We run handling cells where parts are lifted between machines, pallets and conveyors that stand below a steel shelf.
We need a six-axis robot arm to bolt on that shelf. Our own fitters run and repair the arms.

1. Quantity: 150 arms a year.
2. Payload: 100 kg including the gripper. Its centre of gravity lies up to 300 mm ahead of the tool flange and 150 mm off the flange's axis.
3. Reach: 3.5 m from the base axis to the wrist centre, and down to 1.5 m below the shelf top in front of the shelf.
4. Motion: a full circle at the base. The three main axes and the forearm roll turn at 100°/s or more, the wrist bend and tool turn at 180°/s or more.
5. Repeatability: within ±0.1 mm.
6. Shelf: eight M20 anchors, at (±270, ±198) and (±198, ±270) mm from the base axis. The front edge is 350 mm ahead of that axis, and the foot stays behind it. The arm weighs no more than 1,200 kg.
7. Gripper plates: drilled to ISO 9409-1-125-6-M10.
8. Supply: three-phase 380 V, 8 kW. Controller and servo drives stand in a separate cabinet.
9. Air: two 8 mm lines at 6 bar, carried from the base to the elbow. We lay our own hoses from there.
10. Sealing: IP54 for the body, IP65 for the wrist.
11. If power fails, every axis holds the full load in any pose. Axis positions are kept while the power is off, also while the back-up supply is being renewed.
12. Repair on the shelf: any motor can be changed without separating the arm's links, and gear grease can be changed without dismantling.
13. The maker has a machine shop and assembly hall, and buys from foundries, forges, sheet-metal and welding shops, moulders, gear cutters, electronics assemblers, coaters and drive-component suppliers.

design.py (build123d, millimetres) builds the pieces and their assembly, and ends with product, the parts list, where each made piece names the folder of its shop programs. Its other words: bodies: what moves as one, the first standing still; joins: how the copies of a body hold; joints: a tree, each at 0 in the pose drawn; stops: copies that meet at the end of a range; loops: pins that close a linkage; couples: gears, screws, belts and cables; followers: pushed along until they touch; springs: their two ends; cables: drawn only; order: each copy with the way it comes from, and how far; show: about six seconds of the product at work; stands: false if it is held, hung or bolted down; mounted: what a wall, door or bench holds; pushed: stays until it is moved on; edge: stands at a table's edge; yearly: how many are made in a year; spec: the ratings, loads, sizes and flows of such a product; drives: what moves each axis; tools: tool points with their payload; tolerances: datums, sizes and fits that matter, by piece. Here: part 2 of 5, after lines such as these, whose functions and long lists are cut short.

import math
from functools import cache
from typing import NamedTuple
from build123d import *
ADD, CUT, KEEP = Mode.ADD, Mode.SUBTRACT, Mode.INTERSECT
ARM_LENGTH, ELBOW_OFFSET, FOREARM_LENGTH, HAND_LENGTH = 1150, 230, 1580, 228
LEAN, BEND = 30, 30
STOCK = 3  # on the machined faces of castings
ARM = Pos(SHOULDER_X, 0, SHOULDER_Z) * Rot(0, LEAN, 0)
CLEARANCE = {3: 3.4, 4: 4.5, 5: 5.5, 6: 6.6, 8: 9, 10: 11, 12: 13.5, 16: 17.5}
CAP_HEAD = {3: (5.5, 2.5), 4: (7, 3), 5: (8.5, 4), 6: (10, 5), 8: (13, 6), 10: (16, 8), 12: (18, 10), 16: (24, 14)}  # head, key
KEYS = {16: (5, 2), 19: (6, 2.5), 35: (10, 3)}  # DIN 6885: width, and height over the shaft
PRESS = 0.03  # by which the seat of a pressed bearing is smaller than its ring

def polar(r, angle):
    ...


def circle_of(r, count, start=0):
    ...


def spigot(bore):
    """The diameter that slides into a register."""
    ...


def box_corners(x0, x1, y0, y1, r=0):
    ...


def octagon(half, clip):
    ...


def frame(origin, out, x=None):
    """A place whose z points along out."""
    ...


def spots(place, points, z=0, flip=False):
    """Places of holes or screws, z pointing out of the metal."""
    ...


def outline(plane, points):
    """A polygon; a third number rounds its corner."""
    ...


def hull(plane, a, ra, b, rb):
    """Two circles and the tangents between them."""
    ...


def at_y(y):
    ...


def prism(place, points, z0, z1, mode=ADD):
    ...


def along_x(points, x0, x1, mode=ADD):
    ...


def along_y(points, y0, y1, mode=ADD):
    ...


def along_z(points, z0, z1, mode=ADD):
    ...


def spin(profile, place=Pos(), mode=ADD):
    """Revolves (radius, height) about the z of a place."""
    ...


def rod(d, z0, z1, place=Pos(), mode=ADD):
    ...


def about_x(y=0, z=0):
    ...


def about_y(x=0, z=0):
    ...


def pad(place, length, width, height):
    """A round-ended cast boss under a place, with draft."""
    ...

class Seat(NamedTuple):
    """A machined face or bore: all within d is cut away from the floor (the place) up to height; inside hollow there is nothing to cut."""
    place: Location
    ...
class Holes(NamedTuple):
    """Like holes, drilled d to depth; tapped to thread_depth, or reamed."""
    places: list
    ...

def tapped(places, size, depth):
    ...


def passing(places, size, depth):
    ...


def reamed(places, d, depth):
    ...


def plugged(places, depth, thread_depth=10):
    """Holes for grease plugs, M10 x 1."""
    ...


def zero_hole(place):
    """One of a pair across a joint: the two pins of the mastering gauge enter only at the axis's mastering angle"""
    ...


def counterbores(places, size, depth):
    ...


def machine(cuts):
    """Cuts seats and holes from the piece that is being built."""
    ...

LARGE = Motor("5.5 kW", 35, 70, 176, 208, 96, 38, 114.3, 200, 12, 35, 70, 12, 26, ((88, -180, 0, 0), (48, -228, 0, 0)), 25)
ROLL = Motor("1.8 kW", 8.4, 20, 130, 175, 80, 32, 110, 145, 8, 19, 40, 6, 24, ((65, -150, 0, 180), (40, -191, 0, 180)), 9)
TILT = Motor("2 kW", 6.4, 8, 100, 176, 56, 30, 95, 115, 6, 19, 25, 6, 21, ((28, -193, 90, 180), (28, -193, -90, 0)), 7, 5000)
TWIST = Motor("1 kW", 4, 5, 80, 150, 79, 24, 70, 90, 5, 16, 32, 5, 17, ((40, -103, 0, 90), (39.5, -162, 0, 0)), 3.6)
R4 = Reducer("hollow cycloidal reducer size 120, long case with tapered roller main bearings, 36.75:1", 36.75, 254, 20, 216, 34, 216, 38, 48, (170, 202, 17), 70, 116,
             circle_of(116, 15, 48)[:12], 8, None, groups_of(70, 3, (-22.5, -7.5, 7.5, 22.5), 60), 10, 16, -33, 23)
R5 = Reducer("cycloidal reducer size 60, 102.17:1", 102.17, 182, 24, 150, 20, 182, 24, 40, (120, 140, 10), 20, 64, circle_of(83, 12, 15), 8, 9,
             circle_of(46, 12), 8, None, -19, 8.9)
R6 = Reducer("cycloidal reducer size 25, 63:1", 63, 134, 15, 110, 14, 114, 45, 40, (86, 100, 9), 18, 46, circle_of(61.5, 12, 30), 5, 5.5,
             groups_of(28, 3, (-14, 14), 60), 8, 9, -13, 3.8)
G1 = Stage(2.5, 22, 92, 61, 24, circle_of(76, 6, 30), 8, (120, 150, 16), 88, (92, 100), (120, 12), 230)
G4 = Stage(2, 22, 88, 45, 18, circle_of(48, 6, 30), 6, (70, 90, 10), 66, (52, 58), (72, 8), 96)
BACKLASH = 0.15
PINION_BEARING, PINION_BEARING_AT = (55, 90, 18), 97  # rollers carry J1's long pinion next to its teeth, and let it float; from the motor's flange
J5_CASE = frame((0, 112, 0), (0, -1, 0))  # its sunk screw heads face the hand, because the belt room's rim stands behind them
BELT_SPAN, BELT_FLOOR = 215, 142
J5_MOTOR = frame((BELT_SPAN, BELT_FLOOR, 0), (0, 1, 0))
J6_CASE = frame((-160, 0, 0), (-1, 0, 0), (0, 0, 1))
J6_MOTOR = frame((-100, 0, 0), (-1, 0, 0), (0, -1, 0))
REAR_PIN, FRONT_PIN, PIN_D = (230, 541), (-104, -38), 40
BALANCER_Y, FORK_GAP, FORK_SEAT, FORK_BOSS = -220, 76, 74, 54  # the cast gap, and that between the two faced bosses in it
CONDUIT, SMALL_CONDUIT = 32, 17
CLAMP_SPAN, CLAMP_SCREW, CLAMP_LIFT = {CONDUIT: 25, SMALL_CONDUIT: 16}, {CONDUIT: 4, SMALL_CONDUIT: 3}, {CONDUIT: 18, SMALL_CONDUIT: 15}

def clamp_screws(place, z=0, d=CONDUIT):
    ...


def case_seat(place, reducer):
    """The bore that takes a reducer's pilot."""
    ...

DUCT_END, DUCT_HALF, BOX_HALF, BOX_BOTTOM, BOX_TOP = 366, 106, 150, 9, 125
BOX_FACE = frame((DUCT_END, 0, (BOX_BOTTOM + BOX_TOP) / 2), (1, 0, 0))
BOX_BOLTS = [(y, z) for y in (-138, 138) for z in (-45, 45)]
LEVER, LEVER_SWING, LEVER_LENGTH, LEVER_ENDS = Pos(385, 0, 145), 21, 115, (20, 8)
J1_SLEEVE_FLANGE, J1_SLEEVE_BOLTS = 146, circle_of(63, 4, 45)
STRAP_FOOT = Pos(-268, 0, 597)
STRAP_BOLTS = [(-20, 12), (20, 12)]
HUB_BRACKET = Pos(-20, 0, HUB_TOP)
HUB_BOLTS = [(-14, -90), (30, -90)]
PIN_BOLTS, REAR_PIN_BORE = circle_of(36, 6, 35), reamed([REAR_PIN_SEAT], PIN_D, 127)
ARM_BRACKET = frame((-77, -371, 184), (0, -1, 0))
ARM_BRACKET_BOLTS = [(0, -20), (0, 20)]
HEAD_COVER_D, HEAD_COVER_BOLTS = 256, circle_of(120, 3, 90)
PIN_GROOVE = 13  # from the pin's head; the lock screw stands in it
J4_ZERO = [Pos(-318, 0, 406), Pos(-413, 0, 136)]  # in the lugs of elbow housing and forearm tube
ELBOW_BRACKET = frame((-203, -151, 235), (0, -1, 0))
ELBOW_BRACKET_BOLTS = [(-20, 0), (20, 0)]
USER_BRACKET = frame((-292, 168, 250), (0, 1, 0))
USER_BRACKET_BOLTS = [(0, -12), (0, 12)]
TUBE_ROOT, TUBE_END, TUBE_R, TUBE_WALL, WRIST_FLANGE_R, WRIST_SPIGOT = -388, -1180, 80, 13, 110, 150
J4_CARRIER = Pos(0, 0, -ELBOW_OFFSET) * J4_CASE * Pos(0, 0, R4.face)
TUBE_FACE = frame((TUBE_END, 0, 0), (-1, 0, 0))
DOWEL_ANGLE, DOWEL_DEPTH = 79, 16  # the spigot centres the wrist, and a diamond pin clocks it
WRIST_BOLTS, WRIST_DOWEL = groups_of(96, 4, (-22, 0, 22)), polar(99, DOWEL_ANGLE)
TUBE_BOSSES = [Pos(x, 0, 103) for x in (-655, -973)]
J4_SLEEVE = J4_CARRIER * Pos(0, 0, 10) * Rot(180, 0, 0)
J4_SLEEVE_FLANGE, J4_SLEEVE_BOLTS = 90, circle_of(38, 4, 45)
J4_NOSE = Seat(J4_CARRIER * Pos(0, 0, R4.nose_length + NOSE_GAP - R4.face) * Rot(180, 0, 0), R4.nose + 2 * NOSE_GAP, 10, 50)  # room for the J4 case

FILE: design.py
def tube_skin():
    with BuildPart() as tube:
        spin([(0, TUBE_ROOT + STOCK), (124, TUBE_ROOT + STOCK, 2), (123, -426, 2), (109, -427), (108, -440, 2), (89, -442, 14), (83, -588), (TUBE_R + 1, -590),
              (TUBE_R + 1, -610), (TUBE_R, -612), (TUBE_R, -1020),
              (85, -1024, 2), (85, -1046, 2), (TUBE_R + 1, -1049), (TUBE_R + 1, -1146, 8), (WRIST_FLANGE_R, -1149, 4), (WRIST_FLANGE_R, TUBE_END - STOCK),
              (0, TUBE_END - STOCK)], about_x())
        for place in TUBE_BOSSES:
            spin([(0, 0), (11, 0, 2), (13, -28), (0, -28)], place)
        along_y([(-424, 118), (-422, 136, 2), (-404, 136, 2), (-402, 118)], -7, 7)
    return tube.part


def tube_room():
    nose, carrier, sleeve = (place.position.X + STOCK for place in (J4_NOSE.place, J4_CARRIER, J4_SLEEVE))
    with BuildPart() as room:
        spin([(0, TUBE_ROOT + 10), (J4_NOSE.d / 2 - STOCK, TUBE_ROOT + 10), (J4_NOSE.d / 2 - STOCK, nose), (R4.bearing[0] / 2 - STOCK, nose),
              (R4.bearing[0] / 2 - STOCK, carrier), (J4_SLEEVE_FLANGE / 2 - STOCK, carrier),
              (J4_SLEEVE_FLANGE / 2 - STOCK, sleeve), (27, sleeve), (27, -432, 4), (TUBE_R - TUBE_WALL + 6, -452, 15), (TUBE_R - TUBE_WALL, -610),
              (TUBE_R - TUBE_WALL, TUBE_END - 10), (0, TUBE_END - 10)], about_x())
    return room.part


@cache
def tube_casting():
    with BuildPart() as tube:
        add(tube_skin())
        add(tube_room(), mode=CUT)
    return tube.part


TUBE_CUTS = [
    Seat(frame((TUBE_ROOT, 0, 0), (1, 0, 0)), 252, STOCK, 50),
    J4_NOSE,
    Seat(J4_CARRIER * Rot(180, 0, 0), R4.bearing[0], 8, 50, 1),
    Seat(J4_SLEEVE, J4_SLEEVE_FLANGE, 10, 50, 0.5),
    tapped(spots(J4_CARRIER, R4.carrier_bolts, 0, True), 10, 27),
    tapped(spots(J4_SLEEVE, J4_SLEEVE_BOLTS), 4, 10),
    Seat(TUBE_FACE, 2 * WRIST_FLANGE_R + 4, STOCK, 130),
    Seat(TUBE_FACE * Pos(0, 0, -7), WRIST_SPIGOT, 7, 130, 1),
    tapped(spots(TUBE_FACE, WRIST_BOLTS), 10, 24),
    reamed(spots(TUBE_FACE, [WRIST_DOWEL]), 8, DOWEL_DEPTH),
    tapped(TUBE_BOSSES, 8, 14),
    zero_hole(J4_ZERO[1]),
]


def make_forearm_tube():
    with BuildPart() as tube:
        add(tube_casting())
        machine(TUBE_CUTS)
    return tube.part


# ---------------------------------------------------------------- wrist body
WRIST_REAR, WRIST_FLANGE, WRIST_SIDE, WRIST_WALL = FOREARM_LENGTH + TUBE_END, 24, -85, 10
CHEEK_R, CHEEK_END, CHEEK_END_R, CHEEK_IN, CHEEK_OUT = 91, 232, 75, 100, 176
WRIST_BOX = [(138, -48, 6), (165, -80, 6), (277, -80, 8), (304, -48, 8), (304, 48, 8), (277, 80, 8), (165, 80, 6), (138, 48, 6)]
WRIST_FACE = Pos(FOREARM_LENGTH, 0, 0) * TUBE_FACE
WRIST_WASHERS, WRIST_WASHER = spots(WRIST_FACE, WRIST_BOLTS, WRIST_FLANGE), (10.5, 20, 2)  # hardened: a screw's 50 kN press on the aluminium with 230 MPa
WRIST_SCREWS = spots(WRIST_FACE, WRIST_BOLTS, WRIST_FLANGE + WRIST_WASHER[2])
WRIST_PLATE = frame((258, WRIST_SIDE, 0), (0, -1, 0))
WRIST_WINDOW = box_corners(-18, 19, -46, 46, 10)
WRIST_PLATE_BOLTS = [(x, y) for x in (-24, 24) for y in (-54, 54)] + [(24, -20), (24, 20)]
BELT_COVER = frame((0, CHEEK_OUT, 0), (0, 1, 0))
COVER_TAPER = math.degrees(math.asin((CHEEK_R - CHEEK_END_R) / CHEEK_END))
BELT_COVER_BOLTS = ([polar(CHEEK_R - 5, a) for a in (90 - COVER_TAPER, 150, 210, 270 + COVER_TAPER)]
                    + [(x, way * ((CHEEK_R - 5) / math.cos(math.radians(COVER_TAPER)) - x * math.tan(math.radians(COVER_TAPER)))) for x in (100, 195)
                       for way in (1, -1)]
                    + [(CHEEK_END + x, y) for x, y in (polar(CHEEK_END_R - 5, 42), polar(CHEEK_END_R - 5, -42))])
MOTOR_PLATE_BOLTS, MOTOR_PAD_D = [(x, y) for x in (-62, 62) for y in (-16, 16)], 22  # the plate stands on four milled pads
J5_BEARING, J5_BEARING_AT, J5_FLOOR = (20, 37, 13), 141, 134  # two rows of balls bear the belt's overhung pull
J5_SEAL_T, J5_BOSS, J5_BOSS_TOP = 6, 48, 157  # a lip seal ahead of them keeps the grease off the belt; their boss reaches into the pulley
LAND_WIDTH, LAND_LENGTH, LAND_HEIGHT = 12, 94, 35  # the flange's back is milled under each three screws
WRIST_LANDS = [Rot(angle, 0, 0) * Pos(WRIST_REAR - WRIST_FLANGE - LAND_WIDTH / 2, 0, 78) for angle in range(0, 360, 90)]
J5_ZERO = [Pos(40, 125, CHEEK_R - 2.5), Pos(-20, 60, 70)]  # in wrist body and tilting housing
CHEEK_PLUG = frame((0, 132, CHEEK_R - 1), (0, 0, 1))  # grease into J5
NECK_PAD = frame((322, 0, -81), (0, 0, -1), (0, 1, 0))


def wrist_room(wall=WRIST_WALL):
    with BuildPart() as room:
        along_y([(138 + wall, -44), (170, wall - 80), (272, wall - 80), (304 - wall, -44), (304 - wall, 44), (272, 80 - wall), (170, 80 - wall),
                 (138 + wall, 44)], WRIST_SIDE + wall + 4, 76)
        rod(140 - 2 * wall, 280, WRIST_REAR + 20, about_x())
    return room.part


@cache
def wrist_casting():
    with BuildPart() as wrist:
        along_y(WRIST_BOX, WRIST_SIDE, CHEEK_IN + 4)
        fillet(wrist.faces().sort_by(Axis.Y)[0].edges(), 4)
        extrude(hull(at_y(CHEEK_IN), (0, 0), CHEEK_R, (CHEEK_END, 0), CHEEK_END_R), CHEEK_OUT + STOCK - CHEEK_IN, dir=(0, 1, 0))
        # rim and ribs on the cheek's inner side
        with BuildPart():
            extrude(hull(at_y(88), (0, 0), CHEEK_R - 5, (180, 0), CHEEK_END_R + 1), CHEEK_IN - 86, dir=(0, 1, 0))
            for way in (1, -1):
                along_y([(84, way * 8), (150, way * 8), (150, way * 58), (55, way * 66), (74, way * 42, 60)], 80, CHEEK_IN - 2, CUT)
        along_z([(87, 90), (142, 58), (142, 100), (87, 100)], -7, 7)
        for way in (1, -1):
            along_z([(70, 90), (150, 76), (175, 76), (175, 100), (70, 100)], *sorted((way * 64, way * 76)))
        # neck and flange
        along_x(box_corners(-76, 76, -76, 76, 34), 284, WRIST_REAR - WRIST_FLANGE + 1)
        spin([(0, WRIST_REAR - WRIST_FLANGE - 2), (WRIST_FLANGE_R, WRIST_REAR - WRIST_FLANGE - 2, 2), (WRIST_FLANGE_R, WRIST_REAR + STOCK),
              (WRIST_SPIGOT / 2 + STOCK, WRIST_REAR + STOCK), (WRIST_SPIGOT / 2 + STOCK, WRIST_REAR + 6), (0, WRIST_REAR + 6)], about_x())
        for angle in range(45, 360, 90):
            prism(Rot(angle, 0, 0) * Plane.XZ.location, [(335, 88), (WRIST_REAR - WRIST_FLANGE + 1, 108), (WRIST_REAR - WRIST_FLANGE + 1, 80), (335, 80)],
                  -16, 16)
        along_y([(378, 100), (378, 128, 3), (WRIST_REAR, 128), (WRIST_REAR, 100)], -14, 14)
        pad(NECK_PAD, 42, 16, 8)
        for way in (1, -1):  # stop faces for the tilting housing
            prism(frame((152.5, 20, way * 65.5), (-35, 0, way * 29), (0, 1, 0)), box_corners(-22, 22, -12, 12, 3), -2, 2, CUT)
        # rooms
        add(wrist_room(), mode=CUT)
        prism(WRIST_PLATE, WRIST_WINDOW, -18, 1, CUT)
        extrude(hull(at_y(BELT_FLOOR - 2), (0, 0), CHEEK_R - WRIST_WALL, (CHEEK_END, 0), CHEEK_END_R - WRIST_WALL), 60, dir=(0, 1, 0), mode=CUT)
        rod(MOTOR_PAD_D - 3, -3, STOCK - 1, spots(J5_MOTOR, MOTOR_PLATE_BOLTS))
        along_y(box_corners(BELT_SPAN - 55, BELT_SPAN + 55, -55, 55, 8), 70, BELT_FLOOR + 10, CUT)
        rod(J5_BOSS + 2 * STOCK, BELT_FLOOR - 3, J5_BOSS_TOP + 2, about_y())
        along_y(box_corners(-100, 55, -100, 100), 70, J5_CASE.position.Y - STOCK, CUT)  # the reducer's case forms the cheek's round end
        spin([(0, 70), (R5.flange / 2 - 1, 70), (R5.flange / 2 - 1, 112 - STOCK), (R5.pilot / 2 - STOCK, 112 - STOCK), (R5.pilot / 2 - STOCK, J5_FLOOR - STOCK),
              (16, J5_FLOOR - STOCK), (16, 165), (0, 165)], about_y(), CUT)
    return wrist.part


WRIST_CUTS = [
    Seat(J5_CASE, R5.flange + 2, 26, R5.pilot - 8),
    case_seat(J5_CASE, R5)._replace(hollow=28),
    Seat(frame((0, J5_BEARING_AT + J5_BEARING[2], 0), (0, -1, 0)), J5_BEARING[1] + 0.02, J5_BEARING_AT + J5_BEARING[2] - J5_FLOOR, 28, 0.5),
    tapped(spots(J5_CASE, R5.case_bolts), R5.case_screw, 17),
    Seat(BELT_COVER * Pos(CHEEK_END / 2 - 8, 0, 0), 420, STOCK),
    tapped(spots(BELT_COVER, BELT_COVER_BOLTS), 4, 10),
    tapped(spots(J5_MOTOR, MOTOR_PLATE_BOLTS), 6, 14),
    Seat(WRIST_FACE * Rot(180, 0, 0), 2 * WRIST_FLANGE_R + 4, STOCK + 3, stud=spigot(WRIST_SPIGOT)),
    passing(spots(WRIST_FACE, WRIST_BOLTS, 0, True), 10, WRIST_FLANGE),
    reamed(spots(WRIST_FACE, [WRIST_DOWEL], 0, True), 8, DOWEL_DEPTH),
    Holes(spots(WRIST_FACE, [WRIST_DOWEL], 0, True), 6, WRIST_FLANGE + 2),  # it vents the pin's hole, and its step keeps the pin in
    zero_hole(J5_ZERO[0]),
    tapped(spots(WRIST_PLATE, WRIST_PLATE_BOLTS), 4, 8.5),
    tapped(spots(NECK_PAD, [(-13, 0), (13, 0)]), 4, 8),
    tapped([frame((378, 0, 118), (-1, 0, 0))], 8, 12),
    plugged([CHEEK_PLUG * Pos(0, 0, 1)], 23, 11),
]
BELT_SEATS = [Seat(about_y() * Pos(0, 0, J5_BOSS_TOP), J5_BOSS + 10, 2, 28), Seat(about_y() * Pos(0, 0, BELT_FLOOR), J5_BOSS + 42, J5_BOSS_TOP - BELT_FLOOR, stud=J5_BOSS),
              *[Seat(place, MOTOR_PAD_D, STOCK) for place in spots(J5_MOTOR, MOTOR_PLATE_BOLTS)]]


def make_wrist_body():
    with BuildPart() as wrist:
        add(wrist_casting())
        for place in WRIST_LANDS:
            extrude(hull(Plane(place), (0, -LAND_LENGTH / 2), LAND_WIDTH / 2, (0, LAND_LENGTH / 2), LAND_WIDTH / 2), LAND_HEIGHT, dir=Plane(place).z_dir, mode=CUT)
        machine(WRIST_CUTS + BELT_SEATS)
    return wrist.part


# ---------------------------------------------------------------- tilting housing
TILT_HALF, TILT_WALL, TILT_PLATE, TILT_R = 70, 11, 52, 68
J5_CARRIER = Rot(0, BEND, 0) * J5_CASE * Pos(0, 0, R5.face)
J5_CARRIER_SCREWS = spots(J5_CARRIER, R5.carrier_bolts, 20)
HAND_BRACKET = frame((-124, -76, 0), (0, -1, 0))
HAND_BRACKET_BOLTS = [(0, -8), (0, 8)]
J5_VENT = J5_CARRIER * Rot(0, 0, 15) * Pos(TILT_R, 0, 9) * Rot(0, 90, 0)  # between two carrier screws
J6_PLUGS = [frame((-128, 0, TILT_HALF), (0, 0, 1)), frame((-128, 72, 0), (0, 1, 0))]  # grease in and out


@cache
def tilt_casting():
    front, back = J6_CASE.position.X, J6_MOTOR.position.X
    with BuildPart() as tilt:
        along_x([(-72, -42, 6), (-48, -TILT_HALF, 6), (72, -TILT_HALF, 3), (72, TILT_HALF, 3), (-48, TILT_HALF, 6), (-72, 42, 6)], -137, -112)
        spin([(0, front - STOCK), (68, front - STOCK), (69.5, -136), (0, -136)], about_x())
        with BuildPart():
            along_y(box_corners(-130, 0, -TILT_R, TILT_R), TILT_PLATE - STOCK, 72)
            rod(2 * TILT_R, TILT_PLATE - STOCK, 86, about_y())
        for way in (1, -1):
            with BuildPart():
                levels = sorted((way * TILT_HALF, way * (TILT_HALF - TILT_WALL)))
                along_z([(-113, -48), (-100, -46, 8), (8, 44, 10), (8, 72), (-113, 72)], *levels)
                along_z([(-104, -2, 4), (-52, 42, 3), (-104, 42, 4)], *levels, CUT)
            along_y(box_corners(front - STOCK + 4, -146, *sorted((way * 60, way * 71))), -9, 9)
        with BuildPart():
            along_x(box_corners(-42, 42, -42, 42), -113, back + STOCK)
            rod(100, -113, back + STOCK, about_x(), KEEP)
        prism(HAND_BRACKET, box_corners(-12, 11, -17, 17, 3), -6, 0)
        spin([(0, front - 10), (R6.pilot / 2 - STOCK, front - 10), (R6.pilot / 2 - STOCK, -147), (48, -147), (46, -128, 6), (TWIST.pilot / 2 - STOCK, -124),
              (TWIST.pilot / 2 - STOCK, -90), (0, -90)], about_x(), CUT)
        spin([(0, 90), (R5.bearing[0] / 2 - STOCK, 90), (R5.bearing[0] / 2 - STOCK, 72 + STOCK), (26, 72 + STOCK), (24, 62, 3), (0, 62)], about_y(), CUT)
    return tilt.part


TILT_CUTS = [
    Seat(J6_CASE, 140, STOCK, R6.pilot - 8),
    case_seat(J6_CASE, R6),
    Seat(J6_MOTOR * Pos(0, 0, -STOCK - 1), TWIST.pilot, 29, TWIST.pilot - 8, 0.5),
    Seat(J6_MOTOR * Rot(180, 0, 0), 101, STOCK + 1, TWIST.pilot - 8),
    tapped(spots(J6_CASE, R6.case_bolts), 5, 14),
    tapped(spots(J6_MOTOR, TWIST.bolts, 0, True), 5, 13),
    Seat(J5_CARRIER * Rot(180, 0, 0), R5.bearing[0], 14, 48, 0.5),
    Seat(J5_CARRIER * Pos(0, 0, 20), 108, STOCK),
    passing(J5_CARRIER_SCREWS, 8, 20),
    tapped(spots(HAND_BRACKET, HAND_BRACKET_BOLTS), 5, 10),
    tapped([frame((x, y, -TILT_HALF), (0, 0, -1)) for x, y in ((-80, -18), (-60, -2), (-40, 14))], 3, 6),
    plugged([J5_VENT], 48, 11),
    plugged(J6_PLUGS, 36),
    zero_hole(J5_ZERO[1]),
]


def make_tilting_housing():
    with BuildPart() as tilt:
        add(tilt_casting())
        machine(TILT_CUTS)
    return tilt.part


# ---------------------------------------------------------------- connector box
# The gaskets are closed-cell foam; spacers in their screw holes set the squeeze to a third. Thicknesses as squeezed
GASKET, THIN_GASKET, FOAM = 4, 2, 1.5
BOX_SPACER, THIN_SPACER = (6.4, 12), (4.3, 6)
BOX_DEPTH, BOX_PLATE_T = 52, 4
BOX_OUTLINE = box_corners(-BOX_HALF, BOX_HALF, (BOX_BOTTOM - BOX_TOP) / 2, (BOX_TOP - BOX_BOTTOM) / 2, 6)
BOX_WINDOW = box_corners(-126, 126, -48, 48, 12)
BOX_RIM = BOX_FACE * Pos(0, 0, GASKET + BOX_DEPTH)
BOX_PLATE = BOX_RIM * Pos(0, 0, THIN_GASKET)  # it comes off alone, with the encoder batteries on its back
PLATE_BOLTS = [(x, y) for y in (-53, 53) for x in (-120, -40, 40, 120)] + [(-143, 0), (143, 0)]
POWER_Y, SIGNAL_Y, BOARD_Y = 66, -88, -24
POWER_SPAN, SIGNAL_SPAN = 130, 83  # between the screws of heavy-duty connectors of size 24 B and 10 B
CONNECTORS = {POWER_SPAN: POWER_Y, SIGNAL_SPAN: SIGNAL_Y}
CONNECTOR_BOLTS = [(y + way * span / 2, z) for span, y in CONNECTORS.items() for way in (-1, 1) for z in (-16, 16)]
BOARD_SIZE, BOARD_BOLTS, BOARD_T, STANDOFF = (56, 84), [(x, y) for x in (-23, 23) for y in (-37, 37)], 1.6, 12
BOARD_JACKS, BOARD_CELLS, BOX_DRAFT = [(20, 22), (20, -22)], (-17, 2), 1.5
BOX_SCREWS = spots(Pos(), BOX_BOLTS, BOX_DEPTH - 8)

BOX_CUTS = [*counterbores(BOX_SCREWS, 6, 8), passing(BOX_SCREWS, 6, BOX_DEPTH - 8), tapped(spots(Pos(), PLATE_BOLTS, BOX_DEPTH), 4, 12)]


def box_casting(stock=0):
    middle = Plane.XY.offset(BOX_DEPTH / 2)
    with BuildPart() as box:
        extrude(outline(middle, BOX_OUTLINE), BOX_DEPTH / 2 + stock, both=True, taper=BOX_DRAFT)
        extrude(outline(middle, BOX_WINDOW), BOX_DEPTH / 2 + stock, both=True, taper=-BOX_DRAFT, mode=CUT)
    return box.part


def make_connector_box():
    with BuildPart() as box:
        add(box_casting())
        machine(BOX_CUTS)
    return box.part


def gasket(outside, inside, bolts, spacer, squeezed):
    with BuildPart() as foam:
        extrude(outside, FOAM * squeezed, dir=(0, 0, 1))
        extrude(inside, FOAM * squeezed, dir=(0, 0, 1), mode=CUT)
        rod(spacer[1], 0, FOAM * squeezed, spots(Pos(), bolts), CUT)
    return foam.part


def make_box_gasket():
    return gasket(outline(Plane.XY, BOX_OUTLINE), outline(Plane.XY, BOX_WINDOW), BOX_BOLTS, BOX_SPACER, GASKET)


def make_plate_gasket():
    return gasket(outline(Plane.XY, BOX_OUTLINE), outline(Plane.XY, BOX_WINDOW), PLATE_BOLTS, THIN_SPACER, THIN_GASKET)


AIR_INLETS, UNION = [(-104, 37), (-76, 37)], 16
CONNECTOR_PLATE_CUTS = [tapped(spots(Pos(), CONNECTOR_BOLTS, BOX_PLATE_T), 4, BOX_PLATE_T + 2),
                        reamed(spots(Pos(BOARD_Y, 0), BOARD_BOLTS, BOX_PLATE_T), 4.2, BOX_PLATE_T + 2)]


def connector_plate_blank():
    with BuildPart() as plate:
        along_z(box_corners(-BOX_HALF - 2, BOX_HALF + 2, -60, 60, 6), 0, BOX_PLATE_T)
        for span, x in CONNECTORS.items():
            along_z(box_corners(x - span / 2 + 9.5, x + span / 2 - 9.5, -18, 18, 3), 0, BOX_PLATE_T, CUT)
        rod(CLEARANCE[4], 0, BOX_PLATE_T, spots(Pos(), PLATE_BOLTS), CUT)
        rod(UNION + 0.5, 0, BOX_PLATE_T, spots(Pos(), AIR_INLETS), CUT)
    return plate.part


def make_connector_plate():
    with BuildPart() as plate:
        add(connector_plate_blank())
        machine(CONNECTOR_PLATE_CUTS)
    return plate.part


def make_battery_board():
    with BuildPart() as board:
        Box(*BOARD_SIZE, BOARD_T, align=(Align.CENTER, Align.CENTER, Align.MIN))
        rod(3.2, 0, BOARD_T, spots(Pos(), BOARD_BOLTS), CUT)
        rod(2.6, 0, BOARD_T, spots(Pos(), [(x + 6 * way, 23.2 * way) for x in BOARD_CELLS for way in (1, -1)]), CUT)  # pegs of the cell holders
    return board.part


# ---------------------------------------------------------------- flat plates
# The lever stops J1 1.6 degrees past its range, and holds the drive's peak torque; an overrun at speed bends it, and it is replaced
LEVER_T, LEVER_PIN = 20, 16
LEVER_CUTS = [reamed([Pos(0, 0, LEVER_T)], LEVER_PIN, LEVER_T + 2)]


def stop_lever_blank():
    with BuildPart() as lever:
        extrude(hull(Plane.XY, (0, 0), LEVER_ENDS[0], (-LEVER_LENGTH, 0), LEVER_ENDS[1]), LEVER_T, dir=(0, 0, 1))
    return lever.part


def make_stop_lever():
    with BuildPart() as lever:
        add(stop_lever_blank())
        machine(LEVER_CUTS)
    return lever.part


COVER_T = 3


def make_head_cover():
    with BuildPart() as cover:
        rod(HEAD_COVER_D, 0, COVER_T)
        rod(CLEARANCE[4], 0, COVER_T, spots(Pos(), HEAD_COVER_BOLTS), CUT)
    return cover.part


def make_belt_cover():
    with BuildPart() as cover:
        extrude(hull(Plane.XY, (0, 0), CHEEK_R, (CHEEK_END, 0), CHEEK_END_R), COVER_T, dir=(0, 0, 1))
        rod(CLEARANCE[4], 0, COVER_T, spots(Pos(), BELT_COVER_BOLTS), CUT)
    return cover.part


def make_belt_gasket():
    rim = [hull(Plane.XY, (0, 0), CHEEK_R - inset, (CHEEK_END, 0), CHEEK_END_R - inset) for inset in (0, WRIST_WALL + 1)]
    return gasket(*rim, BELT_COVER_BOLTS, THIN_SPACER, THIN_GASKET)


MOTOR_PLATE_T, BELT_TAKE_UP = 6, 2
MOTOR_PLATE_CUTS = [tapped(spots(Pos(), TILT.bolts, MOTOR_PLATE_T), TILT.screw, MOTOR_PLATE_T + 2)]


def motor_plate_blank():  # its slots tension the belt
    with BuildPart() as plate:
        along_z([(-74, -54, 6), (30, -54, 6), (48, -46, 6), (72, -21, 6), (72, 21, 6), (48, 46, 6), (30, 54, 6), (-74, 54, 6)], 0, MOTOR_PLATE_T)
        rod(TILT.pilot + 0.4, 0, MOTOR_PLATE_T, mode=CUT)
        with BuildSketch():
            with Locations(*MOTOR_PLATE_BOLTS):
                SlotCenterToCenter(2 * BELT_TAKE_UP, CLEARANCE[6])
        extrude(amount=MOTOR_PLATE_T, mode=CUT)
    return plate.part


def make_motor_plate():
    with BuildPart() as plate:
        add(motor_plate_blank())
        machine(MOTOR_PLATE_CUTS)
    return plate.part


WRIST_PLATE_OUTLINE, FITTING = box_corners(-30, 30, -60, 60, 2), 20
WRIST_CLAMP, WRIST_ELBOW = Pos(-23, 0, COVER_T) * Rot(0, 0, 90), Pos(4, 0, COVER_T)
WRIST_PLATE_CUTS = [tapped(clamp_screws(WRIST_CLAMP, 0, SMALL_CONDUIT), CLAMP_SCREW[SMALL_CONDUIT], COVER_T + 2)]


def wrist_plate_blank():
    with BuildPart() as plate:
        along_z(WRIST_PLATE_OUTLINE, 0, COVER_T)
        rod(CLEARANCE[4], 0, COVER_T, spots(Pos(), WRIST_PLATE_BOLTS), CUT)
        rod(FITTING + 0.4, -COVER_T, 0, WRIST_ELBOW, CUT)
    return plate.part


def make_wrist_gasket():
    return gasket(outline(Plane.XY, WRIST_PLATE_OUTLINE), outline(Plane.XY, WRIST_WINDOW), WRIST_PLATE_BOLTS, THIN_SPACER, THIN_GASKET)


def make_wrist_plate():
    with BuildPart() as plate:
        add(wrist_plate_blank())
        machine(WRIST_PLATE_CUTS)
    return plate.part


# ---------------------------------------------------------------- folded brackets
class Leg(NamedTuple):
    """A flat stretch of a bracket, x along it; then a bend of one thickness inside, up (1) or down (-1)."""
    length: float
    sides: tuple
    fold: int = 0
    holes: tuple = ()  # x, y, diameter


class Bracket(NamedTuple):
    t: float
    legs: list

    def place(self, k):
        """Where leg k begins."""
        place = Pos()
        for leg in self.legs[:k]:
            centre = Pos(leg.length, 0, 2 * self.t if leg.fold > 0 else -self.t)
            place = place * centre * Rot(0, -90 * leg.fold, 0) * Pos(0, 0, -centre.position.Z)
        return place

    def edge(self, k):
        """The outline of leg k; a leg wider than its bend begins clear of it."""
        leg, r = self.legs[k], 1.5 * self.t
        (lo, hi), (near_lo, near_hi) = leg.sides, self.legs[max(k - 1, 0)].sides
        far = [(leg.length, lo, r * (not leg.fold)), (leg.length, hi, r * (not leg.fold))]
        if (lo, hi) == (near_lo, near_hi):
            return [(0, lo, r * (k == 0)), *far, (0, hi, r * (k == 0))]
        return [(0, near_lo), (2 * self.t, near_lo), (2 * self.t, lo, r), *far, (2 * self.t, hi, r), (2 * self.t, near_hi), (0, near_hi)]


def folded(bracket, cuts=()):
    t = bracket.t
    with BuildPart() as part:
        for k, leg in enumerate(bracket.legs):
            place = bracket.place(k)
            prism(place, bracket.edge(k), 0, t)
            for x, y, d in leg.holes:
                rod(d, 0, t, place * Pos(x, y), CUT)
            if leg.fold:
                end = place * Pos(leg.length, 0, 0)
                axis = Axis((end * Pos(0, 0, 2 * t if leg.fold > 0 else -t)).position, Plane(end).y_dir * -leg.fold)
                revolve(outline(Plane(end * Plane.YZ.location), box_corners(*leg.sides, 0, t)), axis, 90)
        machine(cuts)
    return part.part


HUB_STAY = Bracket(4, [Leg(67, (-42, 26), 1, [(y + 102, -x, CLEARANCE[8]) for x, y in HUB_BOLTS]),
                       Leg(48, (-58, 58), 0, [(x, y, 5) for x in (18, 38) for y in (-48, 48)])])  # small holes: for the user's cables
HUB_STAY_AT = HUB_BRACKET * Pos(0, -102) * Rot(0, 0, 90)
HUB_CLAMP = HUB_STAY.place(1) * Pos(26, 0) * Rot(180, 0, 0) * Rot(0, 0, 90)
STRAP = Bracket(6, [Leg(41, (-35, 35), 1, [(28 - y, x, CLEARANCE[8]) for x, y in STRAP_BOLTS]), Leg(37, (-35, 35), -1), Leg(242, (-35, 35), -1),
                    Leg(98, (-58, 58), 0, [(80, -44, 6.6), (80, 44, 6.6)])])
STRAP_AT = STRAP_FOOT * Pos(0, 28) * Rot(0, 0, -90)
STRAP_CLAMP = STRAP.place(3) * Pos(48, -18, STRAP.t) * Rot(0, 0, 66)
ARM_STAY = Bracket(4, [Leg(55, (-31, 31), -1, [(19 + x, y, CLEARANCE[6]) for x, y in ARM_BRACKET_BOLTS]), Leg(69, (-31, 31))])
ARM_STAY_AT = ARM_BRACKET * Pos(-19, 0)
ARM_CLAMP = ARM_STAY.place(1) * Pos(35, -10, ARM_STAY.t)
ELBOW_STAY = Bracket(4, [Leg(40, (-33, 33), 1, [(13, -x, CLEARANCE[6]) for x, _ in ELBOW_BRACKET_BOLTS]),
                         Leg(78, (-33, 33), 0, [(x, y, 5) for x in (18, 30) for y in (-22, 22)])])
ELBOW_STAY_AT = ELBOW_BRACKET * Pos(0, -13) * Rot(0, 0, 90)
ELBOW_CLAMP = ELBOW_STAY.place(1) * Pos(60, 0) * Rot(180, 0, 0) * Rot(0, 0, 90)
AIR_PORTS = [(68, -16), (68, 24)]
USER_STAY = Bracket(4, [Leg(28, (-24, 24), 1, [(12, y, CLEARANCE[6]) for _, y in USER_BRACKET_BOLTS]),
                        Leg(90, (-50, 40), 0, [(x, y, UNION + 0.5) for x, y in AIR_PORTS])])
USER_STAY_AT = USER_BRACKET * Pos(12, 0) * Rot(0, 0, 180)
HAND_STAY = Bracket(3, [Leg(24, (-18, 18), 1, [(14, y, CLEARANCE[5]) for _, y in HAND_BRACKET_BOLTS]), Leg(10, (-18, 18), -1),
                        Leg(33, (-18, 18), 1, [(x, y, 5) for x in (11, 22) for y in (-6, 6)]),
                        Leg(32, (-18, 18), 0, [(17, 0, FITTING + 0.4)])])
HAND_STAY_AT = HAND_BRACKET * Pos(-14, 0)
HAND_GLAND = HAND_STAY.place(3) * Pos(17, 0) * Rot(180, 0, 0)


def clamp_holes(bracket, clamp):
    return [tapped(clamp_screws(clamp), CLAMP_SCREW[CONDUIT], bracket.t + 2)]


def make_hub_bracket():
    return folded(HUB_STAY, clamp_holes(HUB_STAY, HUB_CLAMP))


def make_conduit_strap():
    return folded(STRAP, clamp_holes(STRAP, STRAP_CLAMP))


def make_arm_bracket():
    return folded(ARM_STAY, clamp_holes(ARM_STAY, ARM_CLAMP))


def make_elbow_bracket():
    return folded(ELBOW_STAY, clamp_holes(ELBOW_STAY, ELBOW_CLAMP))


def make_air_bracket():
    return folded(USER_STAY)


def make_hand_bracket():
    return folded(HAND_STAY)


# ---------------------------------------------------------------- turned pieces
class Turned(NamedTuple):
    """(radius, z) along the outside and along the bore, both with z rising."""
    outside: list
    bore: list = ()


def turned(shape, cuts=()):
    ends = [(0, shape.outside[0][1]), (0, shape.outside[-1][1])]
    bore = list(shape.bore)
    inside = bore if bore and bore[0][1] == ends[0][1] and bore[-1][1] == ends[1][1] else ([*bore, ends[1]] if bore and bore[0][1] == ends[0][1] else [ends[0], *bore] if bore else ends)
    with BuildPart() as part:
        spin([*shape.outside, *inside[::-1]])
        machine(cuts)
    return part.part


def sleeve_shape(stage, flange, thickness, length):
    r, bore, rim = stage.sleeve[1] / 2, stage.sleeve[0] / 2, (flange - 0.1) / 2
    return Turned([(rim - 0.5, 0), (rim, 0.5), (rim, thickness), (r, thickness), (r, length - 3), (r - 1, length)],
                  [(bore + 1, 0), (bore, 1), (bore, length - 1), (bore + 1, length)])


def sleeve_cuts(ring_bore, bolts, screw, thickness):
    """The groove of the O-ring under the flange, inside its screws."""
    return [Seat(Pos(0, 0, 1.5) * Rot(180, 0, 0), ring_bore + 5, 1.5, stud=ring_bore - 1), passing(spots(Pos(), bolts, 0, True), screw, thickness)]


J1_SLEEVE_T, J4_SLEEVE_T, J1_SLEEVE_RING, J4_SLEEVE_RING = 6, 5, 104, 62
J1_SLEEVE_SHAPE, J1_SLEEVE_CUTS = sleeve_shape(G1, J1_SLEEVE_FLANGE, J1_SLEEVE_T, 211), sleeve_cuts(J1_SLEEVE_RING, J1_SLEEVE_BOLTS, 5, J1_SLEEVE_T)
J4_SLEEVE_SHAPE, J4_SLEEVE_CUTS = sleeve_shape(G4, J4_SLEEVE_FLANGE, J4_SLEEVE_T, 151), sleeve_cuts(J4_SLEEVE_RING, J4_SLEEVE_BOLTS, 4, J4_SLEEVE_T)


def make_j1_sleeve():
    return turned(J1_SLEEVE_SHAPE, J1_SLEEVE_CUTS)


def make_j4_sleeve():
    return turned(J4_SLEEVE_SHAPE, J4_SLEEVE_CUTS)


def gear_outline(plane, module, teeth):
    """Involute teeth of 20 degrees with chamfered roots, one of them on +x."""
    pitch = module * teeth / 2
    base, root, tip = pitch * math.cos(math.radians(20)), pitch - 1.25 * module, pitch + module
    involute = lambda r: math.sqrt(max(r * r / base / base - 1, 0)) - math.acos(min(base / r, 1))
    half = lambda r: math.degrees((math.pi * module - BACKLASH) / 4 / pitch + involute(pitch) - involute(r))
    low = max(base, root + 0.38 * module)
    flank = [(r, half(r)) for r in (low, (low + tip) / 2, tip)]
    foot = min(half(low) + math.degrees(0.16 * module / root), 170 / teeth)
    with BuildLine() as tooth:
        for way in (-1, 1):
            ThreePointArc(*[polar(r, way * a) for r, a in flank])
            Line(polar(root, way * foot), polar(low, way * half(low)))
        Line(polar(tip, -half(tip)), polar(tip, half(tip)))
        Line(polar(root, foot), polar(root, 360 / teeth - foot))
    with BuildSketch(plane) as sketch:
        make_face([edge.rotate(Axis.Z, k * 360 / teeth) for k in range(teeth) for edge in tooth.edges()])
    return sketch.sketch


def tip_radius(stage, teeth):
    return stage.module * (teeth + 2) / 2


def wheel_shape(stage):
    r, bore, w = tip_radius(stage, stage.wheel), stage.bearing[0] / 2, stage.width
    return Turned([(r, 0), (r, w)], [(bore + 0.5, 0), (bore, 0.5), (bore, w - 0.5), (bore + 0.5, w)])


def wheel_screws(stage):
    return spots(Pos(), stage.bolts, stage.width - stage.screw - 1)


def wheel_cuts(stage):
    return [*counterbores(wheel_screws(stage), stage.screw, stage.screw + 1), passing(wheel_screws(stage), stage.screw, stage.width - stage.screw)]


def centre_gear(stage):
    with BuildPart() as gear:
        extrude(gear_outline(Plane.XY, stage.module, stage.wheel), stage.width, dir=(0, 0, 1))
        spin([*wheel_shape(stage).bore, (0, stage.width), (0, 0)], mode=CUT)
        machine(wheel_cuts(stage))
    return gear.part


def make_j1_centre_gear():
    return centre_gear(G1)


def make_j4_centre_gear():
    return centre_gear(G4)


def teeth_span(stage):
    """Where a pinion's teeth begin and end, from its motor's flange."""
    end = stage.motor_at - stage.shoulder + 2
    return end - stage.width - 4, end


def pinion_screw_at(stage, motor):
    return teeth_span(stage)[1] - motor.end_screw - 1


def pinion_shape(stage, motor, hub):
    (start, end), r, bore = teeth_span(stage), tip_radius(stage, stage.pinion), motor.shaft / 2
    hole, sink, seat = CLEARANCE[motor.end_screw] / 2, CAP_HEAD[motor.end_screw][0] / 2 + 1, pinion_screw_at(stage, motor)
    relief, relief_at = bore + KEYS[motor.shaft][1] + 0.5, key_span(motor)[1] + 1  # the keyway runs out into this groove
    return Turned([*hub, (hub[-1][0], start), (r, start), (r, end)],
                  [(bore + 0.5, hub[0][1]), (bore, hub[0][1] + 0.5), (bore, relief_at), (relief, relief_at), (relief, motor.shaft_length),
                   (hole, motor.shaft_length), (hole, seat), (sink, seat), (sink, end)])


def key_span(motor):
    return 10, motor.shaft_length - 6


def keyway(motor, z0, z1, place=Pos()):
    width, height = KEYS[motor.shaft]
    prism(place, box_corners(0, motor.shaft / 2 + height + 0.3, -width / 2, width / 2), z0, z1, CUT)


JOURNAL_R, JOURNAL_END = (PINION_BEARING[0] + 0.02) / 2, PINION_BEARING_AT + PINION_BEARING[2]
J1_PINION_SHAPE = pinion_shape(G1, LARGE, [(26, 8), (27, 9), (27, PINION_BEARING_AT - 2), (JOURNAL_R, PINION_BEARING_AT), (JOURNAL_R, JOURNAL_END),
                                           (30, JOURNAL_END), (30, JOURNAL_END + 4), (23, JOURNAL_END + 4)])
J4_PINION_SHAPE = pinion_shape(G4, ROLL, [(18, 7), (19, 8)])


def pinion(stage, motor, shape):
    start, end = teeth_span(stage)
    with BuildPart() as gear:
        add(turned(shape))
        with BuildPart(mode=CUT):
            rod(2 * tip_radius(stage, stage.pinion) + 2, start, end)
            extrude(gear_outline(Plane.XY.offset(start), stage.module, stage.pinion), end - start, dir=(0, 0, 1), mode=CUT)
        keyway(motor, shape.outside[0][1], key_span(motor)[1] + 1)
    return gear.part


def make_j1_pinion():
    return pinion(G1, LARGE, J1_PINION_SHAPE)


def make_j4_pinion():
    return pinion(G4, ROLL, J4_PINION_SHAPE)


FLANGE_R, FLANGE_FACE = 71, HAND_LENGTH + J6_CASE.position.X - R6.face
FLANGE_BACK, FLANGE_BORE, FLANGE_RECESS = FLANGE_FACE - 18, 80, 8  # the recess takes the standard's centring spigot
FLANGE_SHAPE = Turned([(47.5, -3), (48, -2.5), (48, FLANGE_BACK), (FLANGE_R - 1, FLANGE_BACK), (FLANGE_R, FLANGE_BACK + 1), (FLANGE_R, FLANGE_FACE - 1),
                       (FLANGE_R - 1, FLANGE_FACE)],
                      [(R6.bearing[0] / 2 + 0.5, -3), (R6.bearing[0] / 2, -2.5), (R6.bearing[0] / 2, 0), (0, 0)])
FLANGE_TOP, FLANGE_DOWEL = Pos(0, 0, FLANGE_FACE), (29.5, 0)  # a recess centres it on the carrier and a diamond pin clocks it; six M8 screws carry 740 N m
FLANGE_FLATS = [Rot(0, 0, angle) * Pos(FLANGE_R - depth, 0, FLANGE_FACE - 9) * Rot(0, 90, 0) for angle, depth in ((90, 4), (270, 3))]
FLANGE_MARK, FLANGE_MARK_WIDTH = FLANGE_FLATS[0], 48
FLANGE_FLOOR = FLANGE_TOP * Pos(0, 0, -FLANGE_RECESS)
FLANGE_SEATS = [Seat(FLANGE_FLOOR, FLANGE_BORE, FLANGE_RECESS, lead=0.5)]
FLANGE_CUTS = [tapped(spots(FLANGE_TOP, circle_of(62.5, 6)), 10, 21), reamed(spots(FLANGE_TOP, [polar(62.5, 150)]), 10, 20),
               tapped(spots(Pos(), R6.carrier_bolts, 0, True), R6.carrier_screw, 12), reamed(spots(Pos(), [FLANGE_DOWEL], 0, True), 6, 10),
               tapped([FLANGE_MARK], 5, 10)]


def make_tool_flange():
    with BuildPart() as flange:
        add(turned(FLANGE_SHAPE))
        machine(FLANGE_SEATS)
        for flat in FLANGE_FLATS:
            prism(flat, box_corners(-10, 10, -FLANGE_MARK_WIDTH / 2, FLANGE_MARK_WIDTH / 2), 0, 6, CUT)
        machine(FLANGE_CUTS)
    return flange.part


# ---------------------------------------------------------------- balancer: a pushing nitrogen spring; z runs from the rear pin to the front pin
# The gas fills the whole barrel and pushes on the rod alone; the piston only guides. 40 ml of oil wet its seal and bush. The stroke squeezes 1.66 l to 1.23 l,
# so the force rises only from 28 to 40 kN, and takes 3.7 of 7.6 kN m off J2 with the arm level. It acts 180 beside J2's main bearings, and reaches its
# peak pressure in a fast full stroke at 45 C, as a real gas. The controller trips on J2's current if the charge falls
CHARGE, PEAK_PRESSURE = 145, 270  # bar
PIN_FRONT = (ARM * Pos(FRONT_PIN[0], BALANCER_Y, FRONT_PIN[1])).position
PIN_REAR = Vector(REAR_PIN[0], BALANCER_Y, REAR_PIN[1])
BALANCER, SPAN = frame(PIN_REAR, tuple((PIN_FRONT - PIN_REAR).normalized()), (0, -1, 0)), (PIN_FRONT - PIN_REAR).length
EYE_R, EYE_WIDTH, EYE_SHANK, EYE_BOSS, EYE_THREAD, EYE_BEARING = 54, 64, 100, 26, 36, (50, 90, 28)  # spherical rollers take up any skew of the pins
BORE, BARREL_OD, BARREL_THREAD, BARREL_FROM, BARREL_TO, ROD_D, PISTON_LENGTH = 80, 96, 84, 265, 660, 50, 34
GLAND_IN, GLAND_OUT, PISTON_AT = BARREL_TO - 52, BARREL_TO + 20, 566
ROD_END, ROD_THREAD = round(SPAN - EYE_SHANK, 1), 30
EYE_PLUG = Rot(0, 0, 140) * Pos(EYE_R, 0) * Rot(0, 90, 0)  # grease for the bearing
EYE_CUTS = [Holes([frame((EYE_SHANK, 0, 0), (1, 0, 0))], EYE_THREAD - 2, 40, EYE_THREAD, 36, 2), plugged([EYE_PLUG], 16, 12)]
EYE_OUTLINE = math.sqrt(EYE_R ** 2 - EYE_BOSS ** 2)


def eye_outline(plane, stock):
    with BuildSketch(plane) as sketch:
        Circle(EYE_R)
        Rectangle(EYE_SHANK + stock, 2 * EYE_BOSS, align=(Align.MIN, Align.CENTER))
        fillet(sketch.vertices().filter_by(lambda v: abs(v.X - EYE_OUTLINE) < 0.1), 20)
    return sketch.sketch


EYE_CIRCLIP, GLAND_CIRCLIP, CIRCLIP_PLAY = (93.5, 3), (63, 2), 0.15  # groove and thickness of DIN 472 for bores of 90 and 60
SPIRAL_WALL = 4  # the gland's ring is a spiral one without lugs, and stays 2.5 clear of the rod all round
EYE_BORE, EYE_GROOVE = EYE_BEARING[1] - 8, EYE_CIRCLIP[1] + CIRCLIP_PLAY
EYE_SEATS = [Seat(Pos(0, 0, -EYE_BEARING[2] / 2), EYE_BEARING[1] - PRESS, (EYE_WIDTH + EYE_BEARING[2]) / 2, EYE_BORE - 2 * STOCK, 1),
             Seat(Pos(0, 0, -EYE_WIDTH / 2 - STOCK), EYE_BORE, EYE_WIDTH, EYE_BORE - 2 * STOCK),
             Seat(Pos(0, 0, EYE_BEARING[2] / 2 + EYE_GROOVE) * Rot(180, 0, 0), EYE_CIRCLIP[0], EYE_GROOVE)]


def eye_casting(stock=0):
    with BuildPart() as eye:
        extrude(eye_outline(Plane.XY, stock), EYE_WIDTH / 2 + stock, both=True)
        rod(EYE_BORE - 2 * STOCK, -EYE_WIDTH, EYE_WIDTH, mode=CUT)
    return eye.part


@cache
def make_balancer_eye():
    with BuildPart() as eye:
        add(eye_casting())
        machine(EYE_SEATS + EYE_CUTS)
    return eye.part


def stud(d, root, tip):
    """A thread of 2 mm pitch from its tip to the relief at its shoulder."""
    way = math.copysign(1, root - tip)
    return [(d / 2 - 1.5, tip), (d / 2, tip + 1.5 * way), (d / 2, root - 4 * way), (d / 2 - 1.5, root - 4 * way), (d / 2 - 1.5, root)]


def groove(r, z, width, depth):
    return [(r, z), (r - depth, z), (r - depth, z + width), (r, z + width)]


HEAD_COLLAR, HEAD_FLATS, HEAD_LAND = (215, 62), 56, BORE / 2 - 0.04
# Head and gland each seal with an O-ring; a back-up ring on its side away from the gas shuts the gap to the barrel
BARREL_RING, RING_ROOM, BACKUP_T = (75, 3), 4, 1.4  # the O-ring's bore and cord, its share of the groove's width, and the back-up ring's
RING_GROOVE, HEAD_RING_AT = (RING_ROOM + BACKUP_T, HEAD_LAND - BARREL_RING[0] / 2), BARREL_FROM + 42
HEAD_SHAPE = Turned([*stud(EYE_THREAD, EYE_SHANK, EYE_SHANK - 32), (31, EYE_SHANK), (39, HEAD_COLLAR[0]), (HEAD_COLLAR[1] - 2, HEAD_COLLAR[0]),
                     (HEAD_COLLAR[1], HEAD_COLLAR[0] + 2), (HEAD_COLLAR[1], BARREL_FROM - 2),
                     (HEAD_COLLAR[1] - 2, BARREL_FROM), *stud(BARREL_THREAD, BARREL_FROM, BARREL_FROM + 28)[::-1], (HEAD_LAND, BARREL_FROM + 28),
                     *groove(HEAD_LAND, HEAD_RING_AT - BACKUP_T, *RING_GROOVE), (HEAD_LAND, BARREL_FROM + 50), (HEAD_LAND - 1, BARREL_FROM + 52)],
                    [(0, 130), (22, 130), (22, 228), (30, 228), (30, BARREL_FROM + 52)])
HEAD_SIDES = [frame((way * HEAD_FLATS, 0, 242), (way, 0, 0)) for way in (1, -1)]
HEAD_PORTS = spots(HEAD_SIDES[1], [(-13, -9), (0, 14), (13, -9)])  # fill valve, burst disc and gauge
HEAD_CUTS = [tapped(spots(HEAD_SIDES[0], [(-14, 0), (14, 0)]), 5, 8), Holes(HEAD_PORTS, 10.5, 36, 12, 15, 1.5)]
BARREL_SHAPE = Turned([(BARREL_OD / 2, BARREL_FROM), (BARREL_OD / 2, BARREL_TO)],
                      [(BARREL_THREAD / 2, BARREL_FROM), (BARREL_THREAD / 2, BARREL_FROM + 34), (BORE / 2 + 1, BARREL_FROM + 34), (BORE / 2, BARREL_FROM + 38),
                       (BORE / 2, BARREL_TO - 38), (BORE / 2 + 1, BARREL_TO - 34), (BARREL_THREAD / 2, BARREL_TO - 34), (BARREL_THREAD / 2, BARREL_TO)])
BOOT_NECK, GLAND_END = 32, GLAND_OUT + 12
ROD_SEAL, BUSH, WIPER = (ROD_D, 60, 11), (ROD_D, 55, 40), (ROD_D, 58, 7)  # bore, outside and length
CIRCLIP_AT, SEAL_SEAT, WIPER_AT = GLAND_IN + 5, GLAND_IN + 19, GLAND_END - WIPER[2]
BUSH_AT, GLAND_RING_AT = WIPER_AT - BUSH[2], GLAND_IN + 6
GLAND_SHAPE = Turned([(HEAD_LAND - 1, GLAND_IN), (HEAD_LAND, GLAND_IN + 2), *groove(HEAD_LAND, GLAND_RING_AT, *RING_GROOVE), (HEAD_LAND, BARREL_TO - 28),
                      *stud(BARREL_THREAD, BARREL_TO, BARREL_TO - 28), (48.5, BARREL_TO), (49.5, BARREL_TO + 1), (49.5, GLAND_OUT - 2), (47.5, GLAND_OUT),
                      (BOOT_NECK, GLAND_OUT), (BOOT_NECK, GLAND_END)],
                     [(ROD_SEAL[1] / 2 + 1, GLAND_IN), (ROD_SEAL[1] / 2, GLAND_IN + 2),
                      *groove(ROD_SEAL[1] / 2, CIRCLIP_AT, 3, (ROD_SEAL[1] - GLAND_CIRCLIP[0]) / 2), (ROD_SEAL[1] / 2, SEAL_SEAT),
                      (ROD_D / 2 + 0.15, SEAL_SEAT), (ROD_D / 2 + 0.15, BUSH_AT), (BUSH[1] / 2, BUSH_AT), (BUSH[1] / 2, WIPER_AT - 0.5),
                      (BUSH[1] / 2 + 0.5, WIPER_AT), (WIPER[1] / 2, WIPER_AT), (WIPER[1] / 2, GLAND_END - 0.5), (WIPER[1] / 2 + 0.5, GLAND_END)])
GLAND_CUTS = [Holes(spots(Pos(), circle_of(41, 2, 90), GLAND_OUT), 6, 8)]  # for a pin spanner
PISTON_R, PISTON_END, PISTON_SOCKET = BORE / 2 - 0.05, PISTON_AT + PISTON_LENGTH, 5  # the socket centres it on the rod
ROD_R, ROD_START = (ROD_D - 0.08) / 2, PISTON_END - PISTON_SOCKET  # ground so, it is 50 f7 with its chrome
PISTON_SHAPE = Turned([(PISTON_R - 1, PISTON_AT), (PISTON_R, PISTON_AT + 1), (PISTON_R, PISTON_END - 1), (PISTON_R - 1, PISTON_END)],
                      [(0, ROD_START), (ROD_D / 2, ROD_START), (ROD_D / 2, PISTON_END - 0.5), (ROD_D / 2 + 0.5, PISTON_END)])
PISTON_CUTS = [Holes([Pos(0, 0, ROD_START)], ROD_THREAD - 2, PISTON_LENGTH + 2, ROD_THREAD, PISTON_LENGTH - 1, 2),
               Holes(spots(Pos(), circle_of(32.5, 6), PISTON_END), 8, PISTON_LENGTH + 1)]  # gas and oil pass through these
ROD_SHAPE = Turned([*stud(ROD_THREAD, ROD_START, ROD_START - 24), (ROD_R - 0.5, ROD_START), (ROD_R, ROD_START + 1), (ROD_R, ROD_END - 5),
                    (ROD_R - 1.5, ROD_END), *stud(EYE_THREAD, ROD_END, ROD_END + 32)[::-1]])


def make_balancer_head():
    with BuildPart() as head:
        add(turned(HEAD_SHAPE))
        for side in HEAD_SIDES:
            prism(side, box_corners(-40, 40, -40, 40), 0, 10, CUT)
        machine(HEAD_CUTS)
    return head.part


def make_balancer_barrel():
    return turned(BARREL_SHAPE)


def make_balancer_gland():
    return turned(GLAND_SHAPE, GLAND_CUTS)


def make_piston():
    return turned(PISTON_SHAPE, PISTON_CUTS)


def make_piston_rod():
    return turned(ROD_SHAPE)


def pin_shape(length, head, thickness, groove_at=None):
    r = (PIN_D - 0.03) / 2
    shank = groove(r, -groove_at - 5.5, 11, 1.5) if groove_at else []
    return Turned([(r - 1.5, -length), (r, -length + 3), *shank, (r, 0), (head / 2, 0), (head / 2, thickness - 1), (head / 2 - 1, thickness)])


FRONT_HEAD, REAR_HEAD = 6, 9
FRONT_PIN_SHAPE, REAR_PIN_SHAPE = pin_shape(142, 62, FRONT_HEAD, PIN_GROOVE), pin_shape(122, 90, REAR_HEAD)
FRONT_PIN_CUTS = [tapped([Pos(0, 0, FRONT_HEAD)], 12, 20)]  # for a puller, under the cap
REAR_PIN_SCREWS = spots(Pos(), PIN_BOLTS, REAR_HEAD - 6)
REAR_PIN_CUTS = [*counterbores(REAR_PIN_SCREWS, 6, 6), passing(REAR_PIN_SCREWS, 6, REAR_HEAD - 6), tapped(spots(Pos(), [(-15, 0), (15, 0)], REAR_HEAD), 6, 8)]
# A spacer's pilot is pressed into the eye's bearing, so it stays there while its chamfer finds the fork
SPACER_LENGTH, SPACER_PILOT, SPACER_R = (FORK_SEAT - EYE_BEARING[2]) / 2 - 0.3, EYE_BEARING[2] / 2 - 0.5, (EYE_BEARING[0] + 0.02) / 2
SPACER_SHAPE = Turned([(SPACER_R - 0.5, -SPACER_PILOT), (SPACER_R, 1 - SPACER_PILOT), (SPACER_R, 0), (28.5, 0), (28.5, SPACER_LENGTH - 2), (26.5, SPACER_LENGTH)],
                      [(PIN_D / 2 + 0.5, -SPACER_PILOT), (PIN_D / 2 + 0.02, 0.5 - SPACER_PILOT), (PIN_D / 2 + 0.02, SPACER_LENGTH - 1), (PIN_D / 2 + 1, SPACER_LENGTH)])


def make_front_pin():
    return turned(FRONT_PIN_SHAPE, FRONT_PIN_CUTS)


def make_rear_pin():
    return turned(REAR_PIN_SHAPE, REAR_PIN_CUTS)


@cache
def make_pin_spacer():
    return turned(SPACER_SHAPE)


# ---------------------------------------------------------------- bought: servo motors
def ring(bore, outside, z0, z1, mode=ADD):
    spin(box_corners(bore / 2, outside / 2, z0, z1), mode=mode)


@cache
def make_ring(bore, outside, z0, z1):
    with BuildPart() as part:
        ring(bore, outside, z0, z1)
    return part.part


def motor_layout(m):
    """Where a motor's inner parts begin and end: bore, outside, from, to."""
    journal, room, gap = m.shaft + 5, round(0.84 * m.square), round(0.56 * m.square)
    return {"front bearing": (journal, 2 * journal, -m.flange + 2, -2), "stator": (gap + 1, room, -0.72 * m.length, -m.flange - 3),
            "brake": (journal + 1, room, -m.length + m.flange + 2, -0.72 * m.length - 3),
            "rear bearing": (journal, 2 * journal, -m.length + 2, -m.length + m.flange - 2),
            "encoder": (10.2, m.cap - 8, -m.length - m.cap_length + 6, -m.length - 2)}


def sockets(m):
    """Where the power plug and the encoder plug sit."""
    return [Rot(0, 0, side) * frame((r + 4, 0, z), (1, 0, 0), (0, 0, 1)) * Rot(0, 0, turn) for r, z, side, turn in m.sockets]


def face_ring(m):
    return round(m.pilot + 2)

@cache
def make_motor_frame(m):
    half, notch, parts = m.square / 2, m.bolts[0][0] - 0.85 * m.screw - 1, motor_layout(m)
    corner = [(half, 0.52 * half), (0.91 * half, 0.57 * half), (0.91 * half, notch), (notch, notch), (notch, 0.91 * half), (0.57 * half, 0.91 * half),
              (0.52 * half, half)]
    with BuildPart() as housing:
        along_z(octagon(half, 0.07 * m.square), -m.flange, 0)
        along_z([p for k in range(4) for p in [((x, y), (-y, x), (-x, -y), (y, -x))[k] for x, y in corner]], -m.length, -m.flange)
        rod(spigot(m.pilot), 0, 4)
        spin([(0, -m.length), (m.cap / 2, -m.length), (m.cap / 2, -m.length - m.cap_length, 3), (0, -m.length - m.cap_length)])
        for place in sockets(m):
            prism(place, box_corners(-m.plug / 2, m.plug / 2, -m.plug / 2, m.plug / 2, 2), -4 - m.plug / 5, 0)
            rod(m.plug - 4, 0, m.plug / 3, place)
        rod(parts["stator"][1], -m.length + m.flange, -m.flange, mode=CUT)
        rod(parts["encoder"][1], -m.length - m.cap_length + 3, -m.length, mode=CUT)
        rod(parts["front bearing"][1], -m.length + 2, -2, mode=CUT)
        rod(parts["front bearing"][0] + 1, -m.length, 4, mode=CUT)
        rod(CLEARANCE[m.screw], -m.flange, 0, spots(Pos(), m.bolts), CUT)
        if m is not TILT:
            ring(face_ring(m) - 0.8, face_ring(m) + 5.8, -2, 0, CUT)
    return housing.part


@cache
def make_motor_part(m, part):
    return make_ring(*motor_layout(m)[part])


@cache
def make_motor_rotor(m):
    parts, (width, height) = motor_layout(m), KEYS[m.shaft]
    with BuildPart() as rotor:
        rod(parts["front bearing"][0] - 0.04, -m.length + 1, 5)
        rod(10, -m.length - m.cap_length + 8, 0)
        rod(parts["stator"][0] - 1, parts["stator"][2] + 6, parts["stator"][3] - 6)
        spin([(0, 0), (m.shaft / 2, 0), (m.shaft / 2, m.shaft_length - 0.5), (m.shaft / 2 - 0.5, m.shaft_length), (0, m.shaft_length)])
        along_z(box_corners(0, m.shaft / 2 + height, -width / 2, width / 2), *key_span(m))
        rod(m.end_screw, m.shaft_length - 2.5 * m.end_screw, m.shaft_length, mode=CUT)
    return rotor.part


def plug_tail(m):
    """Where a cable leaves an angled plug: round on the large motors, a flat box on those of the wrist."""
    reach, height = (1.9, 0.95) if m.plug > 21 else (0.8, 0.45)
    return frame((0, -reach * m.plug, height * m.plug), (0, -1, 0))


@cache
def make_motor_plug(m):
    d, tail = m.plug, plug_tail(m)
    with BuildPart() as plug:
        if d > 21:
            rod(d, 0, 0.95 * d)
            spin([(0, 0), (0.42 * d, 0, 1), (0.42 * d, -0.3 * d), (0.48 * d, -0.35 * d), (0.48 * d, -2.42 * d, 0.3 * d), (0, -2.42 * d)], tail)
        else:
            along_z(box_corners(-0.75 * d, 0.75 * d, -0.8 * d, 0.6 * d, 2), 0, 0.85 * d)
        rod(d - 4, 0, d / 3 + 0.5, mode=CUT)
    return plug.part


# ---------------------------------------------------------------- bought: cycloidal reducers
def reducer_layout(r):
    """Heights of the rear bearing, the two discs, the front bearing and the lip seal."""
    width = r.bearing[2]
    lip = min(r.nose_length, r.face - 4)
    rear, front = -r.pilot_length + 2, lip - round(0.5 * width) - 1 - width
    return rear, rear + width + 1, front - 1, front, lip


def pilot_cord(r):
    return 3 if r.pilot > 200 else 2


def pilot_ring(r):
    """Bore, cord and place of the O-ring round the pilot."""
    return r.pilot - 2 * pilot_cord(r) + 1, pilot_cord(r), Pos(0, 0, -r.pilot_length / 2 - 1)


def carrier_ring(r):
    """The O-ring on the carrier's face lies outside screws that come from the grease, and inside those that come from the open."""
    bore = r.bearing[0] - 12 if r.carrier_sink else 2 * int(math.hypot(*r.carrier_bolts[0]) - 1.2 * r.carrier_screw)
    return bore, 2.5, Pos(0, 0, r.face - 0.75)
